We make small electric motors in volume on our own lines. A builder of desktop 3D printers wants a thin, round "pancake" stepper motor to drive the filament in a light moving print head.

1. Volume: 100,000 a year, one version.
2. Full step of 0.9°. Holding torque of 8 N·cm with both phases on at 0.65 A. No position sensor.
3. The printer has a two-phase bipolar driver on 24 V that limits the current. The motor must run both ways at up to 600 rpm.
4. It bolts to a bracket for the round NEMA 14 frame: two M3 threads in the motor, 43.85 mm apart, and a centring pilot of Ø16 mm (+0/−0.05), 2 mm high.
5. The customer's pinion slides onto a 5 mm shaft that reaches 15 mm beyond the motor's front face. It needs a flat 10 mm long, 4.25 mm across.
6. The pinion loads the shaft sideways with 0.45 kg at the middle of the flat. No play may be felt.
7. Space: body no longer than 22 mm. Apart from the mounting points and leads, nothing further than 22 mm from the axis. No more than 55 mm across the mounting points. A cover lies on the rear face, so nothing may stand proud there.
8. Mass under 100 g, since the head carries it.
9. Air from −20 to 50 °C, dry and indoors. It may stand at full current for hours without a heat sink. Insulation class B (130 °C).
10. Four loose leads, about 300 mm long, leaving sideways at right angles to the line of the mounting holes. A tug on them must not reach the windings.
11. This is a mid-priced product: unit cost matters, and tooling can be spread over the volume. Our plastics tools do not fill walls under 0.6 mm, and the assembly line does not select, shim or adjust parts.

---

**What the brief asks of the motor**

- A step of 0.9° means 400 steps a turn.
- The side load is 0.45 × 9.81 = 4.4 N, 5 mm from the shaft's tip.
- The hardest thermal case is standing still with both phases on, in air of 50 °C.

**Design decisions**

1. **A hybrid motor with 100 rotor teeth.**
   - A two-phase hybrid makes four steps per tooth, so 100 teeth give 400 steps.
   - A claw-pole motor is cheaper, but would need 200 magnet poles. Round a 19 mm bore each would be π × 19 / 200 = 0.30 mm wide, too fine to magnetise well.
   - A coarser motor with gears adds backlash and length.
   - The hybrid needs one plain ring magnet, magnetised along the shaft, between two toothed cores. One core is north, the other south, and their teeth stand half a pitch apart.

2. **A body of 36.5 mm, not the full width allowed.**
   - The mounting holes lie 21.9 mm from the axis, so a body of 22 mm radius would cover them.
   - It would also weigh about (44 / 36.5)² = 1.45 times as much, over the limit.
   - With the rim at 18.25 mm, the bracket's M3 screws can come out behind the ears 2.2 mm clear of it.
   - The length is two 4 mm caps and an 11 mm stack, 19 mm in all.

3. **Eight poles, wound in pairs.**
   - Each pole has ten teeth at the rotor's pitch of 3.6°. Poles 45° apart are 12.5 pitches apart, so neighbours of one phase meet the rotor half a pitch apart.
   - I wind them A A B B A A B B, the two of a pair in opposite senses. The teeth of the B poles stand 0.9° off centre.
   - A pole is 2.2 mm wide. The yoke has about 1.2 mm at its thinnest, a little over half of that, as is usual.
   - The four tie screws pass through the yoke between unlike pairs, where less flux crosses on average.

4. **An air gap of 0.05 mm, centred from the bore.**
   - Torque depends on this gap, so the chain of parts across it must be short. Each cap's bearing hub enters the stator bore as a spigot, and pocket and spigot are turned in one chucking.
   - A lip round the outside of the stack would leave room for longer cores, but would add the run-out between outside and bore. I reckon that fits, run-outs and heat already take up to 0.043 mm.
   - The price is rotor length: cores and magnet fill 7 mm of the 11 mm stack.

5. **Two 695 ball bearings and a spring.**
   - Plain bushes are cheaper, but their running clearance and wear would use up the 0.007 mm that is left.
   - The bearing centres are 14 mm apart, and the load acts 11 mm beyond the front one. That bearing carries 4.4 × 25 / 14 = 7.9 N, which is little for its size.
   - It reaches 1 mm into the pilot, which widens the bearing span.
   - A wave washer behind the rear outer ring takes up the play inside the bearings, but not that of the outer rings in their pockets. It presses with (3.5 − 1.2) × 6.5 N/mm = 15 N. Its room varies from 0.72 to 1.92 mm with the parts, and the preload from 18 to 10 N, so nobody shims.

6. **A stepped shaft of stainless steel 303.**
   - Plain steel would short the magnet from core to core.
   - The cores have a 6.5 mm bore and pass the 5 mm rear journal freely. They grip a 6.515 mm seat and stop on a 7.5 mm collar.
   - Each bearing has its own shoulder, so there are no spacers.
   - At the 4.7 mm undercut, bending is at most 4.4 × 11 / 10.2 = 4.7 MPa.

7. **66 turns a pole.**
   - Five layers of 13 turns and the turn out, in 0.224 mm enamelled copper, fit beside the slot liners. The liners are 0.7 mm thick at the root, and draft thins them to 0.7 − 2 × 5.4 × tan 0.5° = 0.6 mm at the tip, the least our tools fill. From a root of 0.6 mm they would thin to 0.5 mm.
   - That leaves the coil 3.6 mm along the pole. 13 turns and the step to the next layer need 14 × 0.252 = 3.5 mm, enamel included. Copper of 0.236 mm, 0.267 over its enamel, would need 3.7 mm.
   - Four coils in series give 4.2 Ω, so both phases take 2 × 4.2 × 0.65² = 3.5 W cold and about 5.0 W hot.
   - With an estimated 15 K/W from winding to air, that is a rise of 75 K, to 125 °C.

8. **Leads that pull on the cap.**
   - The leads are soldered to a small board, potted with their ends in a cup-shaped block.
   - The block's lugs lie behind the rear cap's rim, so a tug goes through resin and block into the cap.
   - Leads soldered straight to the winding wire would pull on 0.224 mm copper.

9. **Tie screws from the rear.**
   - Four M1.6 × 18 screws pass the rear cap and the stack, and enter the front cap by 3.1 mm.
   - Their countersunk heads lie 0.1 mm below the rear face.

**How each family is made at 100,000 a year**

- **Caps:** die-cast A380 with drafts of 1° outside and 3° inside. Only fits, seats and holes are machined.
- **Sheets:** 0.5 mm M400-50A from a progressive die, joined by half-sheared pegs. The last sheet of each stack has through holes. The bore is honed and the rotor teeth are ground.
- **Rotor cores:** the same sheets serve both. Two jig holes lie a quarter pitch off a tooth, so turning one core over sets the half pitch between them.
- **Insulators and lead block:** moulded PA6.
- **Coils:** needle-wound on the lined stack, each phase one unbroken wire.
- **Shaft:** turned from bar, flat milled, journals, seat and output end ground.
- **Solder board:** 0.6 mm FR4 with plated holes, routed to shape.
- **Bought:** bearings, N35SH magnet, wave washer, screws, leads, potting resin.

**Order of assembly**

1. Stack the stator, hone its bore, paint the outside.
2. Push in the insulators. A rib on the rear one finds a notch in the stack, so it fits one way only.
3. Wind both phases.
4. Thread and solder the leads, draw the board into the block, pot it. Solder the winding ends, then varnish.
5. Press the front core onto the shaft, bond the magnet, press on the rear core with the jig's pins, grind the teeth.
6. Press on the bearings.
7. Set the stator on the front cap and lower the rotor in with a guide.
8. Add the wave washer, the rear cap and the screws with thread lock.
9. Magnetise and test.

A faulty motor is replaced whole, since drawing a magnetised rotor through so small a gap can damage the teeth.

**Verdict on each need**

1. Volume: the tooling suits it, but capacity isn't shown. Cycle times for winding, honing and grinding have to be worked out.
2. Step: met, 0.9°. Holding torque: to be tested. I estimate 8.6 N·cm, and 8.0 at the widest gap, so there is no margin at worst, and none for the magnet, which weakens by about 0.12% per kelvin as it warms. The cores and stack need more sheets before release, with longer screws and shaft; the unused body length allows them.
3. 600 rpm: to be tested. At 1,000 Hz and an estimated 5 mH, the winding alone needs about 20 V at full current, so torque falls with speed.
4. Bracket: threads, pilot diameter and pilot height met. The bracket sits on pads 0.2 mm high, so the pilot stands 2.2 mm above the front face to leave 2.2 − 0.2 = 2 mm. At 2 mm above the face it would be 0.2 mm short.
5. Shaft: met, 15 mm from the front face (14.8 from the pads), with a flat 10 mm long and 4.25 mm across, and ground 0.003 to 0.012 mm under 5 mm so that the pinion slides on.
6. Side load: strength met, since even three times 4.7 MPa at the undercut's notch is 14 MPa, against a yield of at least 190 MPa. Play to be tested. The outer rings can shift by 0.011 + 0.008 = 0.019 mm in their H6 pockets, which gives 0.019 × (25 + 11) / 14 = 0.05 mm at the pinion, so the front ring should be bonded into its pocket before the test, which leaves 0.019 × 11 / 14 = 0.015 mm from the rear one. An inward push above the preload, 10 N at worst, moves the shaft back.
7. Space: met. The body is 19 mm long, 19.2 over the mounting pads and 21.2 over the pilot. The lead block's corners reach 19.7 mm from the axis, the ears span 49.85 mm, and nothing stands proud at the rear.
8. Mass: about 85 g by estimate; to be weighed.
9. Heat: 50 + 5.0 × 15 = 125 °C against 130 by estimate. The 5 K left hang on the estimated 15 K/W, and the longer wire round a stack with more sheets will use up some of them; to be tested, and with it the ageing of the PA6. Plain PA6 usually stands only about 100 °C in long service, so insulators and lead block need a heat-stabilised grade or another plastic rated for 130 °C.
10. Leads: number and direction met; pull to be tested. The model shows 15 mm stubs, so the length of 300 mm must be set in the purchase order.
11. Unit cost: not costed. Shim-free assembly: met. Walls: thickness met, with 0.6 mm left at the tips of the slot liners after draft; their filling is to be tested.

Three things need proof on first articles: the pocket true to its spigot within 0.01 mm, strip held to ±0.015 mm, and the life of punches that cut tooth gaps about 0.24 mm wide at the root in 0.5 mm sheet.

design.py (build123d, millimetres) builds the pieces and their assembly, and ends with product, the parts list, where each made piece names the folder of its shop programs. Its other words: bodies: what moves as one, the first standing still; joins: how the copies of a body hold; joints: a tree, each at 0 in the pose drawn; flexible: thin and springy; cables: drawn only; order: each copy with the way it comes from, and how far; show: about six seconds of the product at work; stands: false if it is held, hung or bolted down; mounted: what a wall, door or bench holds; part_of: the larger machine; in_place: wound, tied or threaded where it sits; yearly: how many are made in a year; spec: the ratings, loads, sizes and flows of such a product; drives: what moves each axis; tools: tool points with their payload; tolerances: datums, sizes and fits that matter, by piece.

FILE: design.py
"""Round 36 mm pancake hybrid stepper motor: two phases, 0.9 degrees a step, 8 N cm at 0.65 A.

Each piece has the motor's axis as its z, the ears along its x and the leads toward its y.
A station is a distance from the rear face, along the shaft.
"""
import functools
import math

from build123d import *


# ---- Outside
CAP_D, CAP_L = 36.5, 4
STACK_D, STACK_L = 34.5, 11
BODY_L = 2 * CAP_L + STACK_L
PILOT_D, PILOT_H = 16, 2.2  # pilot of the round NEMA 14 frame, 2 above the pads
MOUNT_PITCH, MOUNT_THREAD, MOUNT_LEAD = 43.85, 3, 0.5  # two M3 holes of the round NEMA 14 frame
EAR_T, EAR_ROOT_W, EAR_R = 2.5, 12, 3
PAD_D, PAD_H = 5.5, 0.2
SHAFT_D, SHAFT_OUT, TIP_CHAMFER = 5, 15, 0.2
FLAT_L, FLAT_ACROSS = 10, 4.25
BLOCK_W, BLOCK_L, BLOCK_TOP = 8, 3, CAP_D / 2 + 1
LEAD_D, LEAD_L, LEAD_STATION = 1, 15, 2.5  # stubs of flying leads about 300 long
LEAD_PITCH = 1.4
LEADS = [(k - 1.5) * LEAD_PITCH for k in range(4)]

# ---- Caps
OUTER_DRAFT = 1  # on rims and ears
INNER_DRAFT = 3
CAP_FLOOR, RIM_BORE, CAST_FILLET = 1, 33.7, 0.5  # hollow for the coil ends
HUB_D, OPENING_D = 19.6, 9  # bearing hub and the opening in its floor
REAR_SPIGOT_L, FRONT_SPIGOT_L, SPIGOT_RELIEF = 1.5, 1.3, 0.3  # the hub's end centres the cap in the stator bore, js6 in JS5
LEAD_IN, CORNER_R = 0.3, 0.2
REAR_POCKET_FLOOR = 0.8  # the outer rings slide in H6 pockets
NOTCH_PLAY, SCAR_ROOM = 0.15, 0.5  # round the lead block, and beside its lugs for the gate's scar
SCREW_D, SCREW_LEAD, SCREW_L, SCREW_SQUARE, SCREW_HOLE = 1.6, 0.35, 18, 22.3, 1.8  # four tie screws
HEAD_D, HEAD_RIM, HEAD_SINK = 3, 0.25, 0.1  # DIN 965 heads, countersunk in the rear cap's floor
RECESS_L, RECESS_W, RECESS_DEPTH = 1.6, 0.4, 0.6  # cross recess
BOSS_D = 3.2  # 1.3 clear of the coils
COUNTERSINK_D = HEAD_D + 2 * (HEAD_RIM + HEAD_SINK)
SCREW_R = SCREW_SQUARE / math.sqrt(2)

# ---- Magnetic circuit
SHEET, SHEET_BAND = 0.5, 0.015  # the strip is bought to this band
STATOR_SHEETS, CORE_SHEETS = round(STACK_L / SHEET), 6
BORE, AIR_GAP = 19, 0.05  # fits, run-outs and heat take 0.043 of the gap at the very most
ROTOR_D = BORE - 2 * AIR_GAP
ROTOR_TEETH, POLES, POLE_TEETH = 100, 8, 10  # 4 x 100 = 400 steps a turn
TOOTH_PITCH, POLE_PITCH = 360 / ROTOR_TEETH, 360 / POLES
TOOTH_TIP, TOOTH_ROOT, TOOTH_H = 0.42, 0.58, 0.3  # widths as parts of the pitch, and depth
PHASES = "ABBAABBA"  # the teeth of the B poles stand a quarter pitch off their centre lines
POLE_W, SHOE_BACK, YOKE, SLOT_BACK = 2.2, 10.25, 15.35, 15.9  # a pole's width, where it starts and ends, and the back of a plain slot
LUG_SIDE, LUG_NOSE, SLOT_R = 4.6, 13.85, 0.25  # iron round the tie screws; the needle has 1.0 beside it for the last layer
KEY_POLE, KEY_AT, KEY_W, KEY_DEPTH = 5, 2.5, 1.6, 0.6  # a notch beside one pole: the rear insulator fits the stack one way only
PEG_D, PEG_H, PEG_GRIP = 1, 0.2, 0.02  # interlocks that join the sheets in the die
STATOR_PEG_R, ROTOR_PEG_R = 16.2, 6.5
CLOCK_D, CLOCK_R = 1, 8  # two pins of the pressing jig pass both cores outside the magnet, a quarter pitch off a tooth
NEST_D, NEST_R, NEST_ANGLE = 1.2, 5, 20  # short pins in the jig's nest and ram take each core one way up only
CORE_BORE, CORE_PRESS = 6.5, 0.015
MAGNET_D, MAGNET_BORE, MAGNET_T = 14.5, 6.6, 1  # holds 0.086 N m with both phases on; a larger one saturates the teeth

# ---- Winding
LINER_PLAY, LINER_T, LINER_L, MOULD_DRAFT = 0.05, 0.7, 5.4, 0.5  # draft leaves 0.6 at the liners' tips, the least the tools fill
LINER = LINER_PLAY + LINER_T
CHEEK_H, CHEEK_R, CHEEK_W = 2.6, 1.8, 6.6
CHANNEL, BOARD_GAP = 0.3, 2.7  # the links lie between coils and outer wall; the wall ends this far from the top poles' middles
FIN_H = 2  # fins lead the links past the rear cap's bosses
BOSS_RELIEF, RELIEF_DRAFT = 0.2, 15  # the liners stay clear of the caps' bosses
WIRE_D, WIRE_PITCH = 0.25, 0.255  # 0.224 copper, 0.252 at most over its class 155 enamel; drawn at the nearest stock size
LAYERS, LAYER_TURNS = 5, 13  # with the turn out, 66 a pole
PHASE_OHMS, PHASE_AMPS = 4.2, 0.65  # four coils and their links, 9.5 m of wire
COIL_L = YOKE - SHOE_BACK - 2 * LINER

# ---- Lead set: board, block and potting
BOARD_T, BOARD_W, BOARD_IN_W, BOARD_R = 0.6, 6.2, 4.4, 0.5  # it narrows between the two top coils
BOARD_IN, BOARD_SHOULDER, BOARD_OUT = 13.9, 15.7, 17.3
LEAD_HOLE, LEAD_HOLE_R, STRAND_D = 0.6, 16.25, 0.4  # each wire is hooked into a plated hole of its own and cut flush
WINDING_HOLE, WINDING_HOLE_R, WINDING_PITCH = 0.4, 14.85, 1.1
WINDING_ENDS = [(k - 1.5) * WINDING_PITCH for k in range(4)]
BLOCK_IN, BLOCK_PLAY, BLOCK_WALL, BOARD_PLAY = 15.5, 0.15, 0.85, 0.1  # the block is a cup for board and potting
BARB_W, BARB_H, BARB_OUT = 9.6, 2.4, 16.35  # lugs behind the cap's rim take a pull on the leads
PAD_TOP = BLOCK_WALL + BOARD_T

# ---- Rotor line
BEARING_D, BEARING_W, INNER_RING_D, OUTER_RING_BORE = 13, 4, 7.56, 8.06  # 695, with two shields
JOURNAL_D, OUTPUT_D = SHAFT_D + 0.004, SHAFT_D - 0.003  # k5 in the bearings; a 5 mm pinion or pulley slides onto the end
SEAT_D, SEAT_LEAD_ANGLE, COLLAR_D = CORE_BORE + CORE_PRESS, 20, 7.5  # the cores pass the rear journal freely, and stop on the collar
UNDERCUT_D, UNDERCUT_W = 4.7, 0.6  # at the bearings' shoulders
WAVE_D, WAVE_BORE, WAVE_T, WAVES, WAVE_TURNS = 12.7, 10, 0.2, 2.5, 3  # crest to crest, 6.5 N/mm
WAVE_FREE, WAVE_ROOM, PRELOAD = 3.5, 1.2, 15  # the room varies from 0.72 to 1.92 at most, the preload from 18 to 10 N
ROTOR_CLEAR = 0.35  # between the rear bearing and its core
LIP_T = 1.2  # in front of the front bearing
CORE_L = CORE_SHEETS * SHEET
REAR_BEARING_AT = REAR_POCKET_FLOOR + WAVE_ROOM
ROTOR_AT = REAR_BEARING_AT + BEARING_W + ROTOR_CLEAR
ROTOR_END = ROTOR_AT + 2 * CORE_L + MAGNET_T
FRONT_BEARING_AT = BODY_L + PILOT_H - LIP_T - BEARING_W
SHAFT_L = BODY_L + SHAFT_OUT - REAR_BEARING_AT
COLLAR_AT, COLLAR_END = ROTOR_END - REAR_BEARING_AT, FRONT_BEARING_AT - REAR_BEARING_AT
JOURNAL_END = COLLAR_END + BEARING_W + LIP_T / 2
AXIS_Z = CAP_D / 2

UP = (Align.CENTER, Align.CENTER, Align.MIN)


def tan(angle):
    return math.tan(math.radians(angle))


def turned(u, v, angle):
    """The point u along and v across the ray at that angle."""
    c, s = math.cos(math.radians(angle)), math.sin(math.radians(angle))
    return u * c - v * s, u * s + v * c


def polar(r, angle):
    return turned(r, 0, angle)


def pole_angle(k):
    return (k + 0.5) * POLE_PITCH


def teeth_angle(k):
    """The middle of the teeth of pole k."""
    return pole_angle(k) + (TOOTH_PITCH / 4 if PHASES[k % POLES] == "B" else 0)


def has_screw(k):
    """Whether the slot after pole k lies between unlike poles."""
    return PHASES[k] != PHASES[(k + 1) % POLES]


SCREWS = [polar(SCREW_R, pole_angle(k + 0.5)) for k in range(POLES) if has_screw(k)]
STATOR_PEGS = [polar(STATOR_PEG_R, pole_angle(k)) for k in range(POLES) if PHASES[k] == "A"]
ROTOR_PEGS = [polar(ROTOR_PEG_R, 45 + 90 * k) for k in range(4)]
CLOCK_HOLES = [(CLOCK_R, 0), (-CLOCK_R, 0)]
NEST_HOLES = [polar(NEST_R, NEST_ANGLE), polar(-NEST_R, NEST_ANGLE)]
MOUNT_HOLES = [(MOUNT_PITCH / 2, 0), (-MOUNT_PITCH / 2, 0)]
BOARD_HOLES = [(x, LEAD_HOLE_R, LEAD_HOLE) for x in LEADS] + [(x, WINDING_HOLE_R, WINDING_HOLE) for x in WINDING_ENDS]
SCREW_SLOTS, PLAIN_SLOTS, TOP_SLOT = [k for k in range(POLES) if has_screw(k)], [k for k in range(POLES) if not has_screw(k)], 1


def outline(corners):
    """A face through corners (x, y) or (x, y, radius)."""
    anticlockwise = sum(a[0] * b[1] - a[1] * b[0] for a, b in zip(corners, corners[1:] + corners[:1])) > 0
    with BuildSketch() as sketch:
        Polygon(*[c[:2] for c in (corners if anticlockwise else corners[::-1])], align=None)
        for x, y, radius in (c for c in corners if len(c) > 2):
            fillet(sketch.vertices().sort_by_distance((x, y, 0))[0], radius)
    return sketch.face()


# ---- Laminations

def tooth_gap(tip_r, root_r, angle):
    """The gap between two teeth; its flanks run on past the tips by half their height."""
    at_tip, at_root = (1 - TOOTH_TIP) * TOOTH_PITCH / 2, (1 - TOOTH_ROOT) * TOOTH_PITCH / 2
    past_r, at_past = tip_r + (tip_r - root_r) / 2, at_tip + (at_tip - at_root) / 2
    return [polar(past_r, angle - at_past), polar(root_r, angle - at_root), polar(root_r, angle + at_root), polar(past_r, angle + at_past)]


STATOR_GAPS = [tooth_gap(BORE / 2, BORE / 2 + TOOTH_H, teeth_angle(k) + (n + 1 - POLE_TEETH / 2) * TOOTH_PITCH)
               for k in range(POLES) for n in range(POLE_TEETH - 1)]
ROTOR_GAPS = [tooth_gap(ROTOR_D / 2, ROTOR_D / 2 - TOOTH_H, (n + 0.75) * TOOTH_PITCH) for n in range(ROTOR_TEETH)]


def along_pole(radius, across):
    """How far along a pole the line that lies square across the next slot, at that radius, is so far across the pole."""
    return radius / math.cos(math.radians(POLE_PITCH / 2)) - across * tan(POLE_PITCH / 2)


def both_sides(k, half):
    """Corners (along, across) on pole k, and then their mirror images on the next pole."""
    return ([(*turned(u, v, pole_angle(k)), *rest) for u, v, *rest in half]
            + [(*turned(u, -v, pole_angle(k + 1)), *rest) for u, v, *rest in reversed(half)])


def back_corner(inset):
    """Where the yoke behind a coil meets the back of a plain slot."""
    return YOKE - inset, (along_pole(SLOT_BACK - inset, 0) - YOKE + inset) / tan(POLE_PITCH / 2)


def slot_wall(k, inset, radius=None):
    """The wall of the slot after pole k, moved inward by inset: from the root of one shoe round the yoke to the next."""
    r = (radius,) if radius else ()
    side, back, flank = POLE_W / 2 + inset, YOKE - inset, LUG_SIDE - inset
    middle = [(back, flank), (along_pole(LUG_NOSE - inset, flank), flank)] if has_screw(k) else [back_corner(inset)]
    return both_sides(k, [(*corner, *r) for corner in [(SHOE_BACK + inset, side), (back, side), *middle]])


def key(inset):
    """The notch in the yoke, moved inward by inset."""
    notch = [(0, -KEY_W / 2), (KEY_DEPTH, 0), (0, KEY_W / 2)]
    return [turned(YOKE + u - inset, KEY_AT + v, pole_angle(KEY_POLE)) for u, v in notch]


def slot(k):
    """The slot after pole k, with its opening to the bore between the last teeth of two shoes."""
    shoe = (POLE_TEETH - 1 + TOOTH_TIP) * TOOTH_PITCH / 2
    sides, wall = [], slot_wall(k, 0, SLOT_R)
    for pole, edge in ((k, teeth_angle(k) + shoe), (k + 1, teeth_angle(k + 1) - shoe)):
        sides.append([polar(BORE / 2 - 2 * TOOTH_H, edge), turned(SHOE_BACK, SHOE_BACK * tan(edge - pole_angle(pole)), pole_angle(pole))])
    if k == KEY_POLE:
        wall[2:2] = [(x, y, SLOT_R) for x, y in key(0)]
    return sides[0] + wall + sides[1][::-1]


def lamination(shape, pegs, last):
    """One sheet: half-sheared pegs above and pits below, or plain holes in the last sheet of a stack."""
    with BuildPart() as sheet:
        extrude(shape, SHEET)
        with Locations(*pegs):
            Cylinder(PEG_D / 2, SHEET if last else PEG_H, align=UP, mode=Mode.SUBTRACT)
        if not last:
            with Locations(*[(x, y, SHEET) for x, y in pegs]):
                Cylinder((PEG_D + PEG_GRIP) / 2, PEG_H, align=UP)
    return sheet.part


def stator_shape():
    cuts = [outline(slot(k)) for k in range(POLES)] + [outline(gap) for gap in STATOR_GAPS]
    with BuildSketch() as shape:
        Circle(STACK_D / 2)
        Circle(BORE / 2, mode=Mode.SUBTRACT)
        add(cuts, mode=Mode.SUBTRACT)
        with Locations(*SCREWS):
            Circle(SCREW_HOLE / 2, mode=Mode.SUBTRACT)
    return shape.sketch


def rotor_shape():
    gaps = [outline(gap) for gap in ROTOR_GAPS]
    with BuildSketch() as shape:
        Circle(ROTOR_D / 2)
        add(gaps, mode=Mode.SUBTRACT)
        Circle(CORE_BORE / 2, mode=Mode.SUBTRACT)
        with Locations(*CLOCK_HOLES):
            Circle(CLOCK_D / 2, mode=Mode.SUBTRACT)
        with Locations(*NEST_HOLES):
            Circle(NEST_D / 2, mode=Mode.SUBTRACT)
    return shape.sketch


def make_stator_lamination():
    return lamination(stator_shape(), STATOR_PEGS, last=False)


def make_stator_end_lamination():
    return lamination(stator_shape(), STATOR_PEGS, last=True)


def make_rotor_lamination():
    return lamination(rotor_shape(), ROTOR_PEGS, last=False)


def make_rotor_end_lamination():
    return lamination(rotor_shape(), ROTOR_PEGS, last=True)


# ---- Caps: z = 0 is the outer face, the stack lies at z = CAP_L

SPIGOT_D, POCKET_D = BORE, BEARING_D
FRONT_POCKET_FLOOR = LIP_T - PILOT_H


def cap_section(pocket_floor, spigot_l, nose, stock):
    """Half a section (r, z) of a cap; nose runs from the opening to the outer face. With stock: as cast."""
    seat, lean, hub_end = CAP_L + stock, tan(INNER_DRAFT), CAP_L + spigot_l
    rim = [(CAP_D / 2, 0), (CAP_D / 2 - seat * tan(OUTER_DRAFT), seat), (RIM_BORE / 2 + stock * lean, seat),
           (RIM_BORE / 2 - (CAP_L - CAP_FLOOR) * lean, CAP_FLOOR, CAST_FILLET)]
    hub_r = lambda z: HUB_D / 2 + (hub_end - z) * lean
    hub = [(hub_r(CAP_FLOOR), CAP_FLOOR, CAST_FILLET)]
    if stock:
        mouth = POCKET_D / 2 - stock
        hub += [(hub_r(hub_end), hub_end), (mouth, hub_end),
                (mouth - (hub_end - pocket_floor - stock) * lean, pocket_floor + stock, CAST_FILLET), (OPENING_D / 2 - stock * lean, pocket_floor + stock)]
    else:
        step = CAP_L - SPIGOT_RELIEF
        hub += [(hub_r(step), step), (SPIGOT_D / 2, step, CORNER_R), (SPIGOT_D / 2, hub_end - LEAD_IN), (SPIGOT_D / 2 - LEAD_IN, hub_end),
                (POCKET_D / 2 + LEAD_IN, hub_end), (POCKET_D / 2, hub_end - LEAD_IN), (POCKET_D / 2, pocket_floor, CORNER_R), (OPENING_D / 2, pocket_floor)]
    return Plane.XZ * outline(nose + rim + hub)


def screw_boss(stock):
    """A boss from the cap's floor to the stack."""
    lean = tan(INNER_DRAFT)
    with BuildPart() as boss:
        with Locations((0, 0, CAP_FLOOR)):
            Cone(BOSS_D / 2 + (CAP_L - CAP_FLOOR) * lean, BOSS_D / 2 - stock * lean, CAP_L + stock - CAP_FLOOR, align=UP)
    return boss.part


def make_rear_cap(stock=0):
    section = cap_section(REAR_POCKET_FLOOR, REAR_SPIGOT_L, [(OPENING_D / 2 + REAR_POCKET_FLOOR * tan(INNER_DRAFT), 0)], stock)
    boss = screw_boss(stock)
    with BuildPart() as cap:
        revolve(section, Axis.Z)
        with Locations(*SCREWS):
            add(boss)
        with BuildSketch(Plane.XY.offset(CAP_L - BLOCK_L)):  # notch for the lead block and its lugs
            with Locations((0, BLOCK_IN - NOTCH_PLAY)):
                Rectangle(BLOCK_W + 2 * NOTCH_PLAY, BLOCK_TOP - BLOCK_IN, align=(Align.CENTER, Align.MIN))
                Rectangle(BARB_W + 2 * SCAR_ROOM, BARB_OUT - BLOCK_IN + 2 * NOTCH_PLAY, align=(Align.CENTER, Align.MIN))
        extrude(amount=CAP_L, taper=-OUTER_DRAFT, mode=Mode.SUBTRACT)
        if not stock:
            with Locations(*[Location((x, y, 0), (180, 0, 0)) for x, y in SCREWS]):
                CounterSinkHole(SCREW_HOLE / 2, COUNTERSINK_D / 2, counter_sink_angle=90)
    return cap.part


def ear_shape():
    """One ear: straight flanks from the rim, tangent to the round tip."""
    root_x, root_y = math.sqrt((CAP_D / 2) ** 2 - (EAR_ROOT_W / 2) ** 2), EAR_ROOT_W / 2
    run = MOUNT_PITCH / 2 - root_x
    flank = math.degrees(math.atan2(root_y, run) - math.asin(EAR_R / math.hypot(run, root_y)))
    tip_x, tip_y = polar(EAR_R, 90 - flank)
    inner = (root_x - CAP_FLOOR, root_y + CAP_FLOOR * tan(flank))
    with BuildSketch() as ears:
        with BuildLine():
            Polyline((MOUNT_PITCH / 2 + tip_x, tip_y), inner, (inner[0], -inner[1]), (MOUNT_PITCH / 2 + tip_x, -tip_y))
            ThreePointArc((MOUNT_PITCH / 2 + tip_x, -tip_y), (MOUNT_PITCH / 2 + EAR_R, 0), (MOUNT_PITCH / 2 + tip_x, tip_y))
        make_face()
    return ears.face()


def make_front_cap(stock=0):
    lean = tan(INNER_DRAFT)
    pilot = ([(PILOT_D / 2 + stock, -PILOT_H), (PILOT_D / 2 + stock + PILOT_H * lean, 0, CAST_FILLET)] if stock
             else [(PILOT_D / 2, -PILOT_H), (PILOT_D / 2, 0, CORNER_R)])  # the tool's radius at the root
    section = cap_section(FRONT_POCKET_FLOOR, FRONT_SPIGOT_L, [(OPENING_D / 2 + LIP_T * lean, -PILOT_H)] + pilot, stock)
    boss = screw_boss(stock)
    with BuildPart() as ear:
        extrude(ear_shape(), EAR_T, dir=(0, 0, 1), taper=OUTER_DRAFT)
        Cylinder(RIM_BORE / 2 + CAST_FILLET, EAR_T, align=UP, mode=Mode.SUBTRACT)
        with Locations((MOUNT_PITCH / 2, 0, -PAD_H - stock)):
            Cone(PAD_D / 2 - (PAD_H + stock) * lean, PAD_D / 2, PAD_H + stock, align=UP)
            mouth, depth = (MOUNT_THREAD + CORNER_R) / 2 + stock, stock + 0.75 * CORNER_R  # the thread's lead-in is cast
            Cone(mouth, mouth - depth, depth, align=UP, mode=Mode.SUBTRACT)
    with BuildPart() as cap:
        revolve(section, Axis.Z)
        with PolarLocations(0, 2):
            add(ear.part)
        with Locations(*SCREWS):
            add(boss)
        if not stock:
            with Locations(*[(x, y, CAP_L) for x, y in SCREWS]):
                CounterSinkHole(SCREW_D / 2, SCREW_D / 2 + CORNER_R / 2, counter_sink_angle=90)
            with Locations(*MOUNT_HOLES):
                Hole(MOUNT_THREAD / 2)
    return cap.part


# ---- Insulators: z = 0 lies on the stack's end, the liners reach into the slots toward -z

def cheek():
    """The wall that keeps a coil's end away from the hub."""
    inner_face = SHOE_BACK + LINER_PLAY
    with BuildPart() as wall:
        with BuildSketch(Plane.YZ.offset(inner_face)) as front:
            Trapezoid(CHEEK_W, CHEEK_H, 90 - MOULD_DRAFT, align=(Align.CENTER, Align.MIN))
            fillet(front.vertices().group_by(Axis.Y)[-1], CHEEK_R)
        extrude(amount=LINER_T)
        with BuildSketch(Plane.XZ):
            with Locations((inner_face, 0)):
                Trapezoid(LINER_T, CHEEK_H, 90 - MOULD_DRAFT, align=Align.MIN)
        extrude(amount=CHEEK_W, both=True, mode=Mode.INTERSECT)
    return wall.part


def outer_walls(inset, open_top):
    """Strips behind each pair of poles, from inset to the outer wall's back; the top one may be open for the board."""
    back, end, strips = LINER - CHANNEL - LINER_T, CHEEK_W / 2, []
    for k in PLAIN_SLOTS:
        if open_top and k == TOP_SLOT:
            corners = both_sides(k, [(YOKE - inset, -end), (YOKE - back, -end), (YOKE - back, BOARD_GAP), (YOKE - inset, BOARD_GAP)])
            strips += [outline(corners[:4]), outline(corners[4:])]
        else:
            inside, outside = (both_sides(k, [(YOKE - i, -end), back_corner(i)]) for i in (inset, back))
            strips.append(outline(inside + outside[::-1]))
    return strips


def boss_reliefs():
    """What is taken off the liners where the caps' bosses stand over them."""
    radius = BOSS_D / 2 + BOSS_RELIEF
    with BuildPart() as reliefs:
        with Locations(*[(x, y, -BOSS_RELIEF) for x, y in SCREWS]):
            Cone(radius, radius + BOSS_RELIEF * tan(RELIEF_DRAFT), BOSS_RELIEF, align=UP)
    return reliefs.part


def insulator_body(open_top):
    """Slot liners, a saddle and a cheek on each pole, and the outer wall on its ledge."""
    with BuildPart() as former:
        with BuildSketch(Plane.YZ.offset(SHOE_BACK + LINER)) as saddle:
            with Locations((0, LINER)):
                RectangleRounded(POLE_W + 2 * LINER, 4 * LINER, LINER, align=(Align.CENTER, Align.MAX))
            split(bisect_by=Plane.XZ, keep=Keep.BOTTOM)
        extrude(amount=COIL_L + LINER / 2)
        extrude(saddle.sketch, -LINER / 2)
        add(cheek())
    with BuildPart() as insulator:
        for k in range(POLES):
            ends = both_sides(k, [(SHOE_BACK + inset, CHEEK_W / 2) for inset in (LINER, LINER_PLAY)])
            extrude(outline(ends[:2] + slot_wall(k, LINER_PLAY, SLOT_R) + ends[2:] + slot_wall(k, LINER)[::-1]), LINER_L, dir=(0, 0, -1), taper=MOULD_DRAFT)
        add(boss_reliefs(), mode=Mode.SUBTRACT)
        with PolarLocations(0, POLES, pole_angle(0)):
            add(former.part)
        for strip in outer_walls(LINER, open_top):
            extrude(strip, LINER)
        for strip in outer_walls(LINER - CHANNEL, open_top):
            extrude(strip.moved(Pos(0, 0, LINER)), CHEEK_H - LINER, taper=MOULD_DRAFT)
    return insulator.part


def make_front_insulator():
    return insulator_body(open_top=False)


def make_rear_insulator():
    body, flank = insulator_body(open_top=True), LUG_SIDE - LINER
    first, tip, last = key(2 * LINER_PLAY)
    rib = [first, (*tip, SLOT_R), last, *key(LINER / 2)[::-2]]
    with BuildPart() as insulator:
        add(body)
        for k in SCREW_SLOTS:
            fin = both_sides(k, [(along_pole(LUG_NOSE - inset, flank), flank) for inset in (LINER, LINER_PLAY)])
            extrude(outline(fin), FIN_H, taper=MOULD_DRAFT)
        extrude(outline([(-x, *rest) for x, *rest in rib]), LINER_L, dir=(0, 0, -1), taper=MOULD_DRAFT)
    return insulator.part


def winding():
    """A coil's wire from start to finish, layer by layer up and down the pole: the corners of its path, and the radius at each.
    The turns lie level; the wire steps to the next turn across one end of the pole, and to the next layer across the other.
    It starts in the channel behind the coil, and finishes at the inner cheek."""
    radius, z = LINER + WIRE_D / 2, WIRE_D / 2
    x, y = STACK_L / 2 + radius, POLE_W / 2 + radius
    corners, radii = [(-x, y, z - WIRE_PITCH), (-x, -y, z)], [radius]
    for layer in range(LAYERS):
        radius, step = LINER + WIRE_D / 2 + layer * WIRE_PITCH, WIRE_PITCH * (-1) ** layer
        x, y = STACK_L / 2 + radius, POLE_W / 2 + radius
        for turn in range(LAYER_TURNS):
            climb = WIRE_PITCH if layer and not turn else 0
            corners += [(x, -y + climb, z), (x, y, z), (-x, y, z), (-x, -y, z + step)]
            radii += [radius] * 4
            z += step
    return [Vector(p) for p in [*corners, (x, -y, z), (x, y, z), (-STACK_L / 2, y, z)]], radii + [radius] * 2


@functools.cache
def make_stator_coil():
    """The winding of one pole, one unbroken wire: z along the pole toward the bore, x along the stack."""
    corners, radii = winding()
    at, path = corners[0], []
    for before, corner, after, radius in zip(corners, corners[1:], corners[2:], radii):
        ahead, onward = (corner - before).normalized(), (after - corner).normalized()
        path += [Line(at, corner - ahead * radius), TangentArc(corner - ahead * radius, corner + onward * radius, tangent=ahead)]
        at = corner + onward * radius
    path = Wire(path + [Line(at, corners[-1])])
    with BuildPart() as coil:
        with BuildSketch(Plane(corners[0], z_dir=corners[1] - corners[0])):
            Circle(WIRE_D / 2)
        sweep(path=path, clean=False)
    return coil.part


def make_reversed_stator_coil():
    """The other coil of a pair, wound the other way round."""
    return mirror(make_stator_coil(), Plane.XZ)


# ---- Lead set: z = 0 lies on the stack's rear end, as for the rear insulator, but for the board on its own face toward the stack

LEAD_H = CAP_L - LEAD_STATION


def board_shape():
    half = [(BOARD_IN_W / 2, BOARD_IN, BOARD_R), (BOARD_W / 2, BOARD_SHOULDER, BOARD_R), (BOARD_W / 2, BOARD_OUT, BOARD_R)]
    return outline(half + [(-x, y, r) for x, y, r in reversed(half)])


def make_solder_board():
    with BuildPart() as board:
        extrude(board_shape(), BOARD_T)
        for x, y, hole in BOARD_HOLES:
            with Locations((x, y)):
                Cylinder(hole / 2, BOARD_T, align=UP, mode=Mode.SUBTRACT)
    return board.part


def block_cup():
    """The room for the board and its joints; the board stops on its floor."""
    with BuildPart() as cup:
        with BuildSketch(Plane.XZ.offset(-BOARD_OUT)):
            with Locations((0, LEAD_H)):
                Rectangle(BOARD_W + 2 * BOARD_PLAY, BLOCK_L - 2 * BLOCK_WALL)
        extrude(amount=BOARD_OUT - BLOCK_IN, dir=(0, -1, 0), taper=-MOULD_DRAFT)
    return cup.part


def lead_slot():
    """The leads' way out, narrowing outward."""
    with BuildPart() as way_out:
        with BuildSketch(Plane.XZ.offset(-BOARD_OUT)):
            with Locations((0, LEAD_H)):
                SlotCenterToCenter(LEADS[-1] - LEADS[0], BLOCK_L - 2 * BLOCK_WALL - BOARD_PLAY / 2)
        extrude(amount=BLOCK_TOP - BOARD_OUT, dir=(0, 1, 0), taper=MOULD_DRAFT)
    return way_out.part


def stack_relief():
    """Clear of the stack, so that the block never holds the cap off its seat."""
    with BuildPart() as relief:
        with BuildSketch(Plane.XZ.offset(-BLOCK_IN)):
            with Locations((0, BLOCK_PLAY)):
                Rectangle(BARB_W + 2, BLOCK_L, align=(Align.CENTER, Align.MAX))
        extrude(amount=STACK_D / 2 + BLOCK_PLAY - BLOCK_IN, dir=(0, 1, 0), taper=MOULD_DRAFT)
    return relief.part


def make_lead_block():
    hollows = [block_cup(), lead_slot(), stack_relief()]
    with BuildPart() as block:
        with BuildSketch(Plane.XZ.offset(-BARB_OUT)):
            Rectangle(BLOCK_W, BLOCK_L, align=(Align.CENTER, Align.MIN))
        extrude(amount=BLOCK_TOP - BARB_OUT, dir=(0, 1, 0), taper=MOULD_DRAFT)
        for width, height in ((BLOCK_W, BLOCK_L), (BARB_W, BARB_H)):
            with BuildSketch(Plane.XZ.offset(-BARB_OUT)):
                Rectangle(width, height, align=(Align.CENTER, Align.MIN))
            extrude(amount=BARB_OUT - BLOCK_IN, dir=(0, -1, 0), taper=MOULD_DRAFT)
        add(hollows, mode=Mode.SUBTRACT)
    return block.part


def make_lead_potting():
    """Resin that fills the block round the leads, their bared ends and the board."""
    rooms = [block_cup(), lead_slot()]
    with BuildPart() as potting:
        add(rooms)
        extrude(board_shape().moved(Pos(0, 0, PAD_TOP)), -BLOCK_L, mode=Mode.SUBTRACT)
        with BuildSketch(Plane.XZ.offset(-BOARD_OUT)):
            with Locations(*[(x, LEAD_H) for x in LEADS]):
                Circle(LEAD_D / 2)
        extrude(amount=BLOCK_TOP - BOARD_OUT, dir=(0, 1, 0), mode=Mode.SUBTRACT)
        with Locations(*[(x, LEAD_HOLE_R - LEAD_HOLE / 2, PAD_TOP) for x in LEADS]):
            Box(LEAD_HOLE, BOARD_OUT - LEAD_HOLE_R + LEAD_HOLE / 2, STRAND_D, align=(Align.CENTER, Align.MIN, Align.MIN), mode=Mode.SUBTRACT)
    return potting.part


# ---- Rotor line

def make_shaft():
    journal, seat, collar, output, undercut = (d / 2 for d in (JOURNAL_D, SEAT_D, COLLAR_D, OUTPUT_D, UNDERCUT_D))
    section = Plane.XZ * outline([
        (0, 0), (journal - LEAD_IN, 0), (journal, LEAD_IN), (journal, BEARING_W - UNDERCUT_W), (undercut, BEARING_W - UNDERCUT_W), (undercut, BEARING_W),
        (seat - LEAD_IN * tan(SEAT_LEAD_ANGLE), BEARING_W), (seat, BEARING_W + LEAD_IN), (seat, COLLAR_AT), (collar, COLLAR_AT), (collar, COLLAR_END),
        (undercut, COLLAR_END), (undercut, COLLAR_END + UNDERCUT_W), (journal, COLLAR_END + UNDERCUT_W), (journal, JOURNAL_END),
        (output, JOURNAL_END), (output, SHAFT_L - TIP_CHAMFER), (output - TIP_CHAMFER, SHAFT_L), (0, SHAFT_L)])
    with BuildPart() as shaft:
        revolve(section, Axis.Z)
        with Locations((FLAT_ACROSS - SHAFT_D / 2, 0, SHAFT_L - FLAT_L)):
            Box(SHAFT_D, SHAFT_D, FLAT_L, align=(Align.MIN, Align.CENTER, Align.MIN), mode=Mode.SUBTRACT)
    return shaft.part


def ring(outside, bore, length, edge=0):
    with BuildPart() as part:
        with BuildSketch():
            Circle(outside / 2)
            Circle(bore / 2, mode=Mode.SUBTRACT)
        extrude(amount=length)
        if edge:
            chamfer(part.edges().filter_by(GeomType.CIRCLE).group_by(SortBy.RADIUS)[-1], edge)
    return part.part


def make_rotor_magnet():
    return ring(MAGNET_D, MAGNET_BORE, MAGNET_T)


def make_bearing_inner_ring():
    return ring(INNER_RING_D, SHAFT_D, BEARING_W)


def make_bearing_outer_ring():
    return ring(BEARING_D, OUTER_RING_BORE, BEARING_W, LEAD_IN)


def make_wave_washer():
    """One waved strip in three turns, each crest under a trough of the next turn."""
    per_turn, steps, top = round(2 * WAVES), 6, WAVE_ROOM - WAVE_T
    last, rise = per_turn * WAVE_TURNS, WAVE_ROOM / WAVE_TURNS
    swing = (rise - WAVE_T) / 2 - 0.005
    peaks = [top / 2 + rise * (j - last / 2) / per_turn - swing * (-1) ** j for j in range(last + 1)]
    peaks[:per_turn:2], peaks[-per_turn::2] = [0] * 3, [top] * 3  # each end lies on three points
    heights = [a + (b - a) * math.sin(math.pi * n / steps / 2) ** 2 for a, b in zip(peaks, peaks[1:]) for n in range(steps)] + peaks[-1:]
    wave = lambda d: Edge.make_spline([(*polar(d / 2, 360 * n / steps / per_turn), z) for n, z in enumerate(heights)])
    with BuildPart() as washer:
        add(Solid.extrude(Face.make_surface_from_curves(wave(WAVE_BORE), wave(WAVE_D)), (0, 0, WAVE_T)))
    return washer.part


def make_tie_screw():
    section = Plane.XZ * outline([(0, 0), (HEAD_D / 2, 0), (HEAD_D / 2, -HEAD_RIM), (SCREW_D / 2, -HEAD_RIM - (HEAD_D - SCREW_D) / 2),
                                  (SCREW_D / 2, CORNER_R - SCREW_L), (SCREW_D / 2 - CORNER_R, -SCREW_L), (0, -SCREW_L)])
    with BuildPart() as screw:
        revolve(section, Axis.Z)
        with BuildSketch():
            Rectangle(RECESS_L, RECESS_W)
            Rectangle(RECESS_W, RECESS_L)
        extrude(amount=-RECESS_DEPTH, mode=Mode.SUBTRACT)
    return screw.part


# ---- Places

def forward(station):
    """A piece's z toward the shaft's tip."""
    return Plane((station, 0, AXIS_Z), x_dir=(0, 1, 0), z_dir=(1, 0, 0)).location


def backward(station):
    """A piece's z toward the rear, its y still up."""
    return Plane((station, 0, AXIS_Z), x_dir=(0, -1, 0), z_dir=(-1, 0, 0)).location


BOBBIN = Plane((YOKE - LINER, 0, 0), x_dir=(0, 0, 1), z_dir=(-1, 0, 0))


def on_pole(k):
    return forward(BODY_L / 2) * Rot(0, 0, pole_angle(k)) * BOBBIN.location

if __name__ == "__main__":
    stator_sheet, rotor_sheet, rotor_end_sheet = make_stator_lamination(), make_rotor_lamination(), make_rotor_end_lamination()
    coil, reversed_coil = make_stator_coil(), make_reversed_stator_coil()
    inner_ring, outer_ring, screw = make_bearing_inner_ring(), make_bearing_outer_ring(), make_tie_screw()
    assembly = Compound(children=[
        backward(BODY_L) * make_front_cap(),  # Front cap-1
        forward(0) * make_rear_cap(),  # Rear cap-1
        *[forward(CAP_L + n * SHEET) * stator_sheet for n in range(STATOR_SHEETS - 1)],  # Stator lamination
        forward(CAP_L + STACK_L - SHEET) * make_stator_end_lamination(),  # Stator end lamination-1
        forward(CAP_L + STACK_L) * make_front_insulator(),  # Front insulator-1
        backward(CAP_L) * make_rear_insulator(),  # Rear insulator-1
        *[on_pole(k) * coil for k in range(1, POLES, 2)],  # Stator coil
        *[on_pole(k) * reversed_coil for k in range(0, POLES, 2)],  # Reversed stator coil
        backward(CAP_L - BLOCK_WALL) * make_solder_board(),  # Solder board-1
        backward(CAP_L) * make_lead_block(),  # Lead block-1
        backward(CAP_L) * make_lead_potting(),  # Lead potting-1
        forward(REAR_BEARING_AT) * make_shaft(),  # Shaft-1
        *[forward(ROTOR_AT + n * SHEET) * rotor_sheet for n in range(CORE_SHEETS - 1)],  # Rotor lamination
        *[backward(ROTOR_END - n * SHEET) * rotor_sheet for n in range(CORE_SHEETS - 1)],  # Rotor lamination
        forward(ROTOR_AT + CORE_L - SHEET) * rotor_end_sheet,  # Rotor end lamination-1
        backward(ROTOR_END - CORE_L + SHEET) * rotor_end_sheet,  # Rotor end lamination-2
        forward(ROTOR_AT + CORE_L) * make_rotor_magnet(),  # Rotor magnet-1
        *[forward(station) * inner_ring for station in (REAR_BEARING_AT, FRONT_BEARING_AT)],  # Bearing inner ring
        *[forward(station) * outer_ring for station in (REAR_BEARING_AT, FRONT_BEARING_AT)],  # Bearing outer ring
        forward(REAR_POCKET_FLOOR) * make_wave_washer(),  # Wave washer-1
        *[backward(HEAD_SINK) * Pos(x, y) * screw for x, y in SCREWS],  # Tie screw, thread lock
    ])


# ---- Wiring

def behind_stack(y, z, h):
    """The point h behind the stack's rear end, y and z from the axis."""
    return [CAP_L - h, y, AXIS_Z + z]


def wire(d, finish, points):
    """A cable on the frame that runs smoothly through the points."""
    around = zip([points[0]] + points, points, points[1:] + [points[-1]])
    return {"d": d, "finish": finish, "through": [["frame", p, list((Vector(b) - Vector(a)).normalized())] for a, p, b in around]}


START, FINISH = (BOBBIN.from_local_coords(winding()[0][n]) for n in (0, -1))
START_H, CHANNEL_AT = LINER + WIRE_D / 2, YOKE - LINER + CHANNEL / 2
LINK_H = {"B": START_H + WIRE_PITCH, "A": START_H + 2 * WIRE_PITCH}  # in the channel, under the coils' tops


def on_coil(k, *points):
    """Points on the rear end of pole k: along the pole, across it toward the other pole of its pair, and behind the stack."""
    return [behind_stack(*turned(u, v if k % 2 else -v, pole_angle(k)), h) for u, v, h in points]


def in_slot(k, *points):
    """Points over the slot after pole k: outward along its middle, across it, and behind the stack."""
    return [behind_stack(*turned(r, across, pole_angle(k + 0.5)), h) for r, across, h in points]


def past_screw(k, h):
    """From the channel of pole k, round the fin in front of the boss, into the channel of the next pole."""
    way = [(CHANNEL_AT, 0, h), (CHANNEL_AT, -1.5, h), (CHANNEL_AT, -2, h), (14.6, -2.7, h), (13.7, -3.25, h), (12.6, -3.6, h), (12.15, -4.25, h)]
    return on_coil(k, *way) + on_coil(k + 1, *way[::-1])


def past_pair(k, h):
    """Along the outer wall, over the plain slot after pole k."""
    return on_coil(k, (CHANNEL_AT, 2.5, h)) + in_slot(k, (15.25, -1, h), (15.25, 1, h)) + on_coil(k + 1, (CHANNEL_AT, 2.5, h))


def to_start(k):
    return on_coil(k, (START.X, 2.6, START_H), (START.X, START.Y, START_H))


def enter_pair(k, h):
    """From the channel of pole k across the plain slot to the start of the next pole's coil."""
    return on_coil(k, (CHANNEL_AT, 2.5, h)) + in_slot(k, (14.75, 0, (h + START_H) / 2)) + to_start(k + 1)


def from_finish(k, crossing, h):
    """From the finish of the coil on pole k across the plain slot, and out along the flank of the pair's other coil at height h."""
    other = k + 1 if k % 2 else k - 1
    flank = lambda height: POLE_W / 2 + math.sqrt((LINER + (LAYERS + 1) * WIRE_PITCH) ** 2 - height ** 2)
    return (on_coil(k, (FINISH.X, FINISH.Y, 0), (FINISH.X, FINISH.Y, WIRE_D / 2), (11.4, 3.6, crossing))
            + on_coil(other, (12.4, 4, crossing), (13.7, flank(crossing), crossing), (14.5, flank(h), h)))


def in_pair(k):
    return from_finish(k + 1, START_H - WIRE_D, START_H) + to_start(k)


def leave_pair(k, h):
    return from_finish(k, h, h) + on_coil(k + 1, (CHANNEL_AT, 2.2, h), (CHANNEL_AT, 1.7, h)) + past_screw(k + 1, h)


def from_board(n, *moves):
    """A winding's end, from its hole in the board: each point so far aside and inward of the hole, at its height."""
    return [behind_stack(WINDING_ENDS[n] + aside, WINDING_HOLE_R - inward, h) for aside, inward, h in moves]


# Supply: the machine's two H-bridges, 12 to 24 V, chopped to 0.65 A a phase (2.7 V across 4.2 ohms); its stop circuit disables them.
# Phase A: black lead (26 AWG, 2 A, insulated for 150 C), board, poles 5, 4, 1 and 8 in series, board, green lead.
# Phase B: red lead, board, poles 3, 2, 7 and 6 in series, board, blue lead.
# The two coils of a pair are wound in opposite senses, coils that face each other in the same. There is no brake, encoder or sensor.
# Class B, 130 C: with both phases on the varnished winding rises 75 K in free air, with no heat sink.
# Each phase is one unbroken wire; its coils are drawn as pieces and the links between them as cables
A_H, B_H, ON_BOARD = LINK_H["A"], LINK_H["B"], PAD_TOP + WIRE_D / 2
leads = [wire(LEAD_D, f"{colour} plastic", [behind_stack(y, r, LEAD_H) for r in (BOARD_OUT, BLOCK_TOP, BLOCK_TOP + LEAD_L)])
         for y, colour in zip(LEADS, ("black", "green", "red", "blue"))]
stripped_ends = [wire(STRAND_D, "tin", [behind_stack(y, r, PAD_TOP + STRAND_D / 2) for r in (LEAD_HOLE_R, BOARD_OUT)]) for y in LEADS]
links = [wire(WIRE_D, "copper", points) for points in (
    from_board(0, (0, 0, ON_BOARD), (-0.8, 0, ON_BOARD)) + on_coil(2, (CHANNEL_AT, 2.2, ON_BOARD)) + past_screw(2, A_H) + enter_pair(3, A_H),
    in_pair(3),
    leave_pair(3, A_H) + past_pair(5, A_H) + past_screw(6, A_H) + enter_pair(7, A_H),
    in_pair(7),
    leave_pair(7, A_H) + on_coil(1, (CHANNEL_AT, 2.2, ON_BOARD + WIRE_D)) + from_board(1, (2.4, 0.5, ON_BOARD + WIRE_D), (1.1, 0.65, ON_BOARD), (0, 0, ON_BOARD)),
    from_board(2, (0, 0, BLOCK_WALL - WIRE_D / 2), (-1.1, 0.6, BLOCK_WALL - WIRE_D), (-2.2, 0.4, BLOCK_WALL - WIRE_D)) + to_start(2),
    in_pair(1),
    leave_pair(1, B_H) + past_pair(3, B_H) + past_screw(4, B_H) + enter_pair(5, B_H),
    in_pair(5),
    leave_pair(5, B_H) + past_pair(7, B_H) + past_screw(0, B_H) + on_coil(1, (CHANNEL_AT, 2.2, ON_BOARD)) + from_board(3, (0.8, 0, ON_BOARD), (0, 0, ON_BOARD)),
)]


def copies(name, first, last):
    return [f"{name}-{n}" for n in range(first, last + 1)]


def cap_tolerances(pocket_floor, *more):
    """Spigot and bearing pocket run true to each other, which keeps the air gap even; the pocket's depth sets the preload."""
    seat, spigot, pocket = [(RIM_BORE + CAP_D) / 4, 0, CAP_L], [SPIGOT_D / 2, 0, CAP_L + SHEET], [POCKET_D / 2, 0, CAP_L]
    return {"general": "ISO 2768-mK", "datums": [seat, spigot],
            "features": [{"at": spigot, "size": "js6", "ra": 0.8}, {"at": pocket, "size": "H6", "position": 0.01, "ra": 0.8},
                         {"at": [(OPENING_D + POCKET_D) / 4, 0, pocket_floor], "place": 0.05}, *more]}


def stator_tolerances():
    """The bore is honed as a stack, square to its end faces."""
    yoke = (SLOT_BACK + STACK_D / 2) / 2
    return {"general": "ISO 2768-mK", "datums": [[yoke, 0, 0]],
            "features": [{"at": [0, 0, SHEET / 2], "d": BORE, "size": "JS5", "ra": 0.8}, {"at": [yoke, 0, SHEET], "place": SHEET_BAND}]}


def rotor_tolerances():
    """The teeth are ground on the shaft, which turns on its journals; the jig's holes set the two cores half a pitch apart."""
    bore = [CORE_BORE / 2, 0, SHEET / 2]
    return {"general": "ISO 2768-mK", "datums": [[0, ROTOR_PEG_R, 0], bore],
            "features": [{"at": bore, "size": "H6"}, {"at": [0, 0, SHEET / 2], "d": ROTOR_D, "size": "js5", "position": 0.01, "ra": 0.8},
                         {"at": [0, ROTOR_PEG_R, SHEET], "place": SHEET_BAND},
                         *[{"at": [x, y, SHEET / 2], "size": [0, 0.02], "position": 0.02} for x, y in CLOCK_HOLES]]}


def shaft_tolerances():
    """Both journals and the cores' seat are ground true to each other; the shoulders set the bearings' distance."""
    rear, front, shoulder = [JOURNAL_D / 2, 0, BEARING_W / 2], [JOURNAL_D / 2, 0, COLLAR_END + BEARING_W / 2], (SHAFT_D + CORE_BORE) / 4
    return {"general": "ISO 2768-mK", "datums": [[shoulder, 0, COLLAR_END], front],
            "features": [{"at": front, "size": "js5", "ra": 0.4}, {"at": rear, "size": "js5", "position": 0.01, "ra": 0.4},
                         {"at": [SEAT_D / 2, 0, COLLAR_AT - CORE_L], "size": "js5", "position": 0.01, "ra": 0.8},
                         {"at": [shoulder, 0, BEARING_W], "place": 0.05}, {"at": [(SEAT_D + COLLAR_D) / 4, 0, COLLAR_AT], "place": 0.05}]}


def stacked(sheets, way):
    return [{"put": sheets[:1]}] + [{"put": [sheet], "from": way, "travel": 5} for sheet in sheets[1:]]


HOLDING_NM, RPM, SIDE_LOAD_KG = 0.08, 600, 0.45
FRONT, REAR, ON_FLAT = [1, 0, 0], [-1, 0, 0], [BODY_L + SHAFT_OUT - FLAT_L / 2, 0, AXIS_Z]
stator = copies("Stator lamination", 1, STATOR_SHEETS - 1) + ["Stator end lamination-1"]
rear_core = copies("Rotor lamination", 1, CORE_SHEETS - 1) + ["Rotor end lamination-1"]
front_core = copies("Rotor lamination", CORE_SHEETS, 2 * CORE_SHEETS - 2) + ["Rotor end lamination-2"]
coils = copies("Stator coil", 1, POLES // 2) + copies("Reversed stator coil", 1, POLES // 2)
screws = copies("Tie screw, thread lock", 1, len(SCREWS))

product = {
    "name": "Round 36 mm pancake hybrid stepper motor, 0.9 degrees",
    "yearly": 100000,
    "pieces": {
        "Front cap": {"folder": "front_cap", "material": "aluminium A380", "finish": "#d5deea aluminium",
                      "threads": [{"male": False, "d": SCREW_D, "pitch": SCREW_LEAD, "from": [x, y, CAP_L], "to": [x, y, 0]} for x, y in SCREWS]
                      + [{"male": False, "d": MOUNT_THREAD, "pitch": MOUNT_LEAD, "from": [x, y, -PAD_H], "to": [x, y, EAR_T]} for x, y in MOUNT_HOLES]},
        "Rear cap": {"folder": "rear_cap", "material": "aluminium A380", "finish": "#d9cfbb aluminium"},
        "Stator lamination": {"folder": "stator_lamination", "material": "electrical steel M400-50A", "finish": "#3a3a39 paint"},
        "Stator end lamination": {"folder": "stator_end_lamination", "material": "electrical steel M400-50A", "finish": "#3a3a39 paint"},
        "Front insulator": {"folder": "front_insulator", "material": "PA6", "finish": "white plastic"},
        "Rear insulator": {"folder": "rear_insulator", "material": "PA6", "finish": "white plastic"},
        "Stator coil": {"folder": "stator_coil", "material": "copper", "finish": "copper", "flexible": True},
        "Reversed stator coil": {"folder": "reversed_stator_coil", "material": "copper", "finish": "copper", "flexible": True},
        "Solder board": {"folder": "solder_board", "material": "FR4", "finish": "green plastic"},
        "Lead block": {"folder": "lead_block", "material": "PA6", "finish": "#f0e8d3 plastic"},
        "Lead potting": {"bought": "epoxy potting compound, 155 C", "finish": "#f0e8d3 plastic", "material": "epoxy", "grams": 0.02},
        "Shaft": {"folder": "shaft", "material": "stainless steel 303", "finish": "#d9cfbb stainless steel"},
        "Rotor lamination": {"folder": "rotor_lamination", "material": "electrical steel M400-50A", "finish": "steel"},
        "Rotor end lamination": {"folder": "rotor_end_lamination", "material": "electrical steel M400-50A", "finish": "steel"},
        "Rotor magnet": {"bought": f"NdFeB ring magnet N35SH {MAGNET_D} x {MAGNET_BORE} x {MAGNET_T}, axially magnetised", "finish": "nickel", "material": "neodymium", "grams": 1},
        "Bearing inner ring": {"bought": "BEARING 695"},
        "Bearing outer ring": {"bought": "BEARING 695"},
        "Wave washer": {"bought": f"bearing preload wave washer {WAVE_D} x {WAVE_BORE} x {WAVE_T}, {WAVE_TURNS} turns crest to crest, free height {WAVE_FREE}, {PRELOAD} N at {WAVE_ROOM}",
                        "finish": "blackened steel", "material": "spring steel", "grams": 0.23, "flexible": True},
        "Tie screw, thread lock": {"bought": f"countersunk cross-recess screw DIN 965 M{SCREW_D}x{SCREW_L}", "finish": "zinc steel", "material": "steel", "grams": 0.3,
                                   "threads": [{"male": True, "d": SCREW_D, "pitch": SCREW_LEAD, "from": [0, 0, -HEAD_D / 2], "to": [0, 0, -SCREW_L]}]},
    },
    "bodies": {
        "frame": ["Front cap-1"],
        "rotor": ["Shaft-1", *rear_core, *front_core, "Rotor magnet-1", *copies("Bearing inner ring", 1, 2)],
    },
    "joins": [
        *[[a, b, "press"] for stack in (stator, rear_core, front_core) for a, b in zip(stack, stack[1:])],
        *[[sheet, "Shaft-1", "press"] for sheet in rear_core + front_core],
        *[["Rotor magnet-1", core[-1], "glue"] for core in (rear_core, front_core)],
        *[[ring_copy, "Shaft-1", "press"] for ring_copy in copies("Bearing inner ring", 1, 2)],
        *[["Lead potting-1", potted, "glue"] for potted in ("Lead block-1", "Solder board-1")],
    ],
    "joints": [{"name": "shaft", "type": "hinge", "on": "frame", "moves": "rotor", "at": [BODY_L / 2, 0, AXIS_Z], "axis": FRONT}],
    # As steppers are rated, the torque is the holding torque with both phases on. Stepping, it pulls 0.05 N m slowly, and less at full speed
    "drives": [{"joint": "shaft", "by": ["Stator coil-1", "Rotor magnet-1"], "rated": HOLDING_NM, "peak": HOLDING_NM, "speed": 6 * RPM, "brake": False}],
    # A motor has no payload: this is the side load under which its shaft's play is tested
    "tools": [{"on": "Shaft-1", "at": ON_FLAT, "payload_kg": SIDE_LOAD_KG}],
    "cables": leads + stripped_ends + links,
    "order": [
        {"group": "lead set", "steps": [
            {"put": ["Lead block-1"]},
            {"put": ["Solder board-1"], "from": [0, 0, -1], "travel": 6},  # drawn in by its soldered leads
            {"put": ["Lead potting-1"], "in_place": "poured"},
        ]},
        {"group": "stator", "steps": [
            *stacked(stator, FRONT),
            {"put": ["Front insulator-1"], "from": FRONT, "travel": 10},
            {"put": ["Rear insulator-1"], "from": REAR, "travel": 10},
            {"put": coils, "in_place": "wound"},
            {"put": ["@lead set"], "from": REAR, "travel": 8},  # the windings' ends are soldered to it, then the stator is varnished
        ]},
        {"group": "rear core", "steps": stacked(rear_core, FRONT)},
        {"group": "front core", "steps": stacked(front_core, REAR)},
        {"group": "rotor", "steps": [
            {"put": ["Shaft-1"]},
            {"put": ["@front core"], "from": REAR, "travel": 15},
            {"put": ["Rotor magnet-1"], "from": REAR, "travel": 12},
            {"put": ["@rear core"], "from": REAR, "travel": 12},
            {"put": ["Bearing inner ring-1", "Bearing outer ring-1"], "from": REAR, "travel": 8},
            {"put": ["Bearing inner ring-2", "Bearing outer ring-2"], "from": FRONT, "travel": 22},
        ]},
        {"put": ["Front cap-1"]},
        {"put": ["@stator"], "from": REAR, "travel": 12},
        {"put": ["@rotor"], "from": REAR, "travel": 36},
        {"put": ["Wave washer-1"], "from": REAR, "travel": 6},
        {"put": ["Rear cap-1"], "from": REAR, "travel": 10},
        {"put": screws, "from": REAR, "travel": 20},  # the rotor is magnetised after this
    ],
    "show": [
        *[step for n in range(1, 5) for step in ({"move": {"shaft": -90 * n}, "seconds": 0.5}, {"move": {"shaft": -90 * n}, "seconds": 0.2})],
        {"move": {"shaft": 360}, "seconds": 2, "steady": True},
        {"move": {"shaft": 0}, "seconds": 1.2},
    ],
    "tolerances": {
        "Front cap": cap_tolerances(FRONT_POCKET_FLOOR, {"at": [PILOT_D / 2, 0, -PILOT_H / 2], "size": [-0.05, 0], "position": 0.05}),
        "Rear cap": cap_tolerances(REAR_POCKET_FLOOR),
        **{name: stator_tolerances() for name in ("Stator lamination", "Stator end lamination")},
        **{name: rotor_tolerances() for name in ("Rotor lamination", "Rotor end lamination")},
        "Shaft": shaft_tolerances(),  # the output end is ground from its drawn size to 0.009 under
    },
    "stands": False,
    "mounted": ["Front cap-1"],  # by two M3 screws of the machine, whose bracket also carries off heat
    "part_of": "3D printer extruder",
    "spec": {
        "size": [BODY_L + SHAFT_OUT, MOUNT_PITCH + 2 * EAR_R, None],
        "grams": 85,
        "mates": [["Front cap-1", f"M{MOUNT_THREAD}"], ["Front cap-1", f"PCD {MOUNT_PITCH}"]],
        "loads": [{"joint": "shaft", "newton_metres": HOLDING_NM},
                  {"on": "Shaft-1", "newtons": 9.81 * SIDE_LOAD_KG, "way": [0, 0, -1], "at": ON_FLAT}],
        "celsius": [-20, 50],
        "rpm": RPM,
        "volts": 24,
        "watts": round(2 * PHASE_OHMS * PHASE_AMPS ** 2, 1),
    },
}
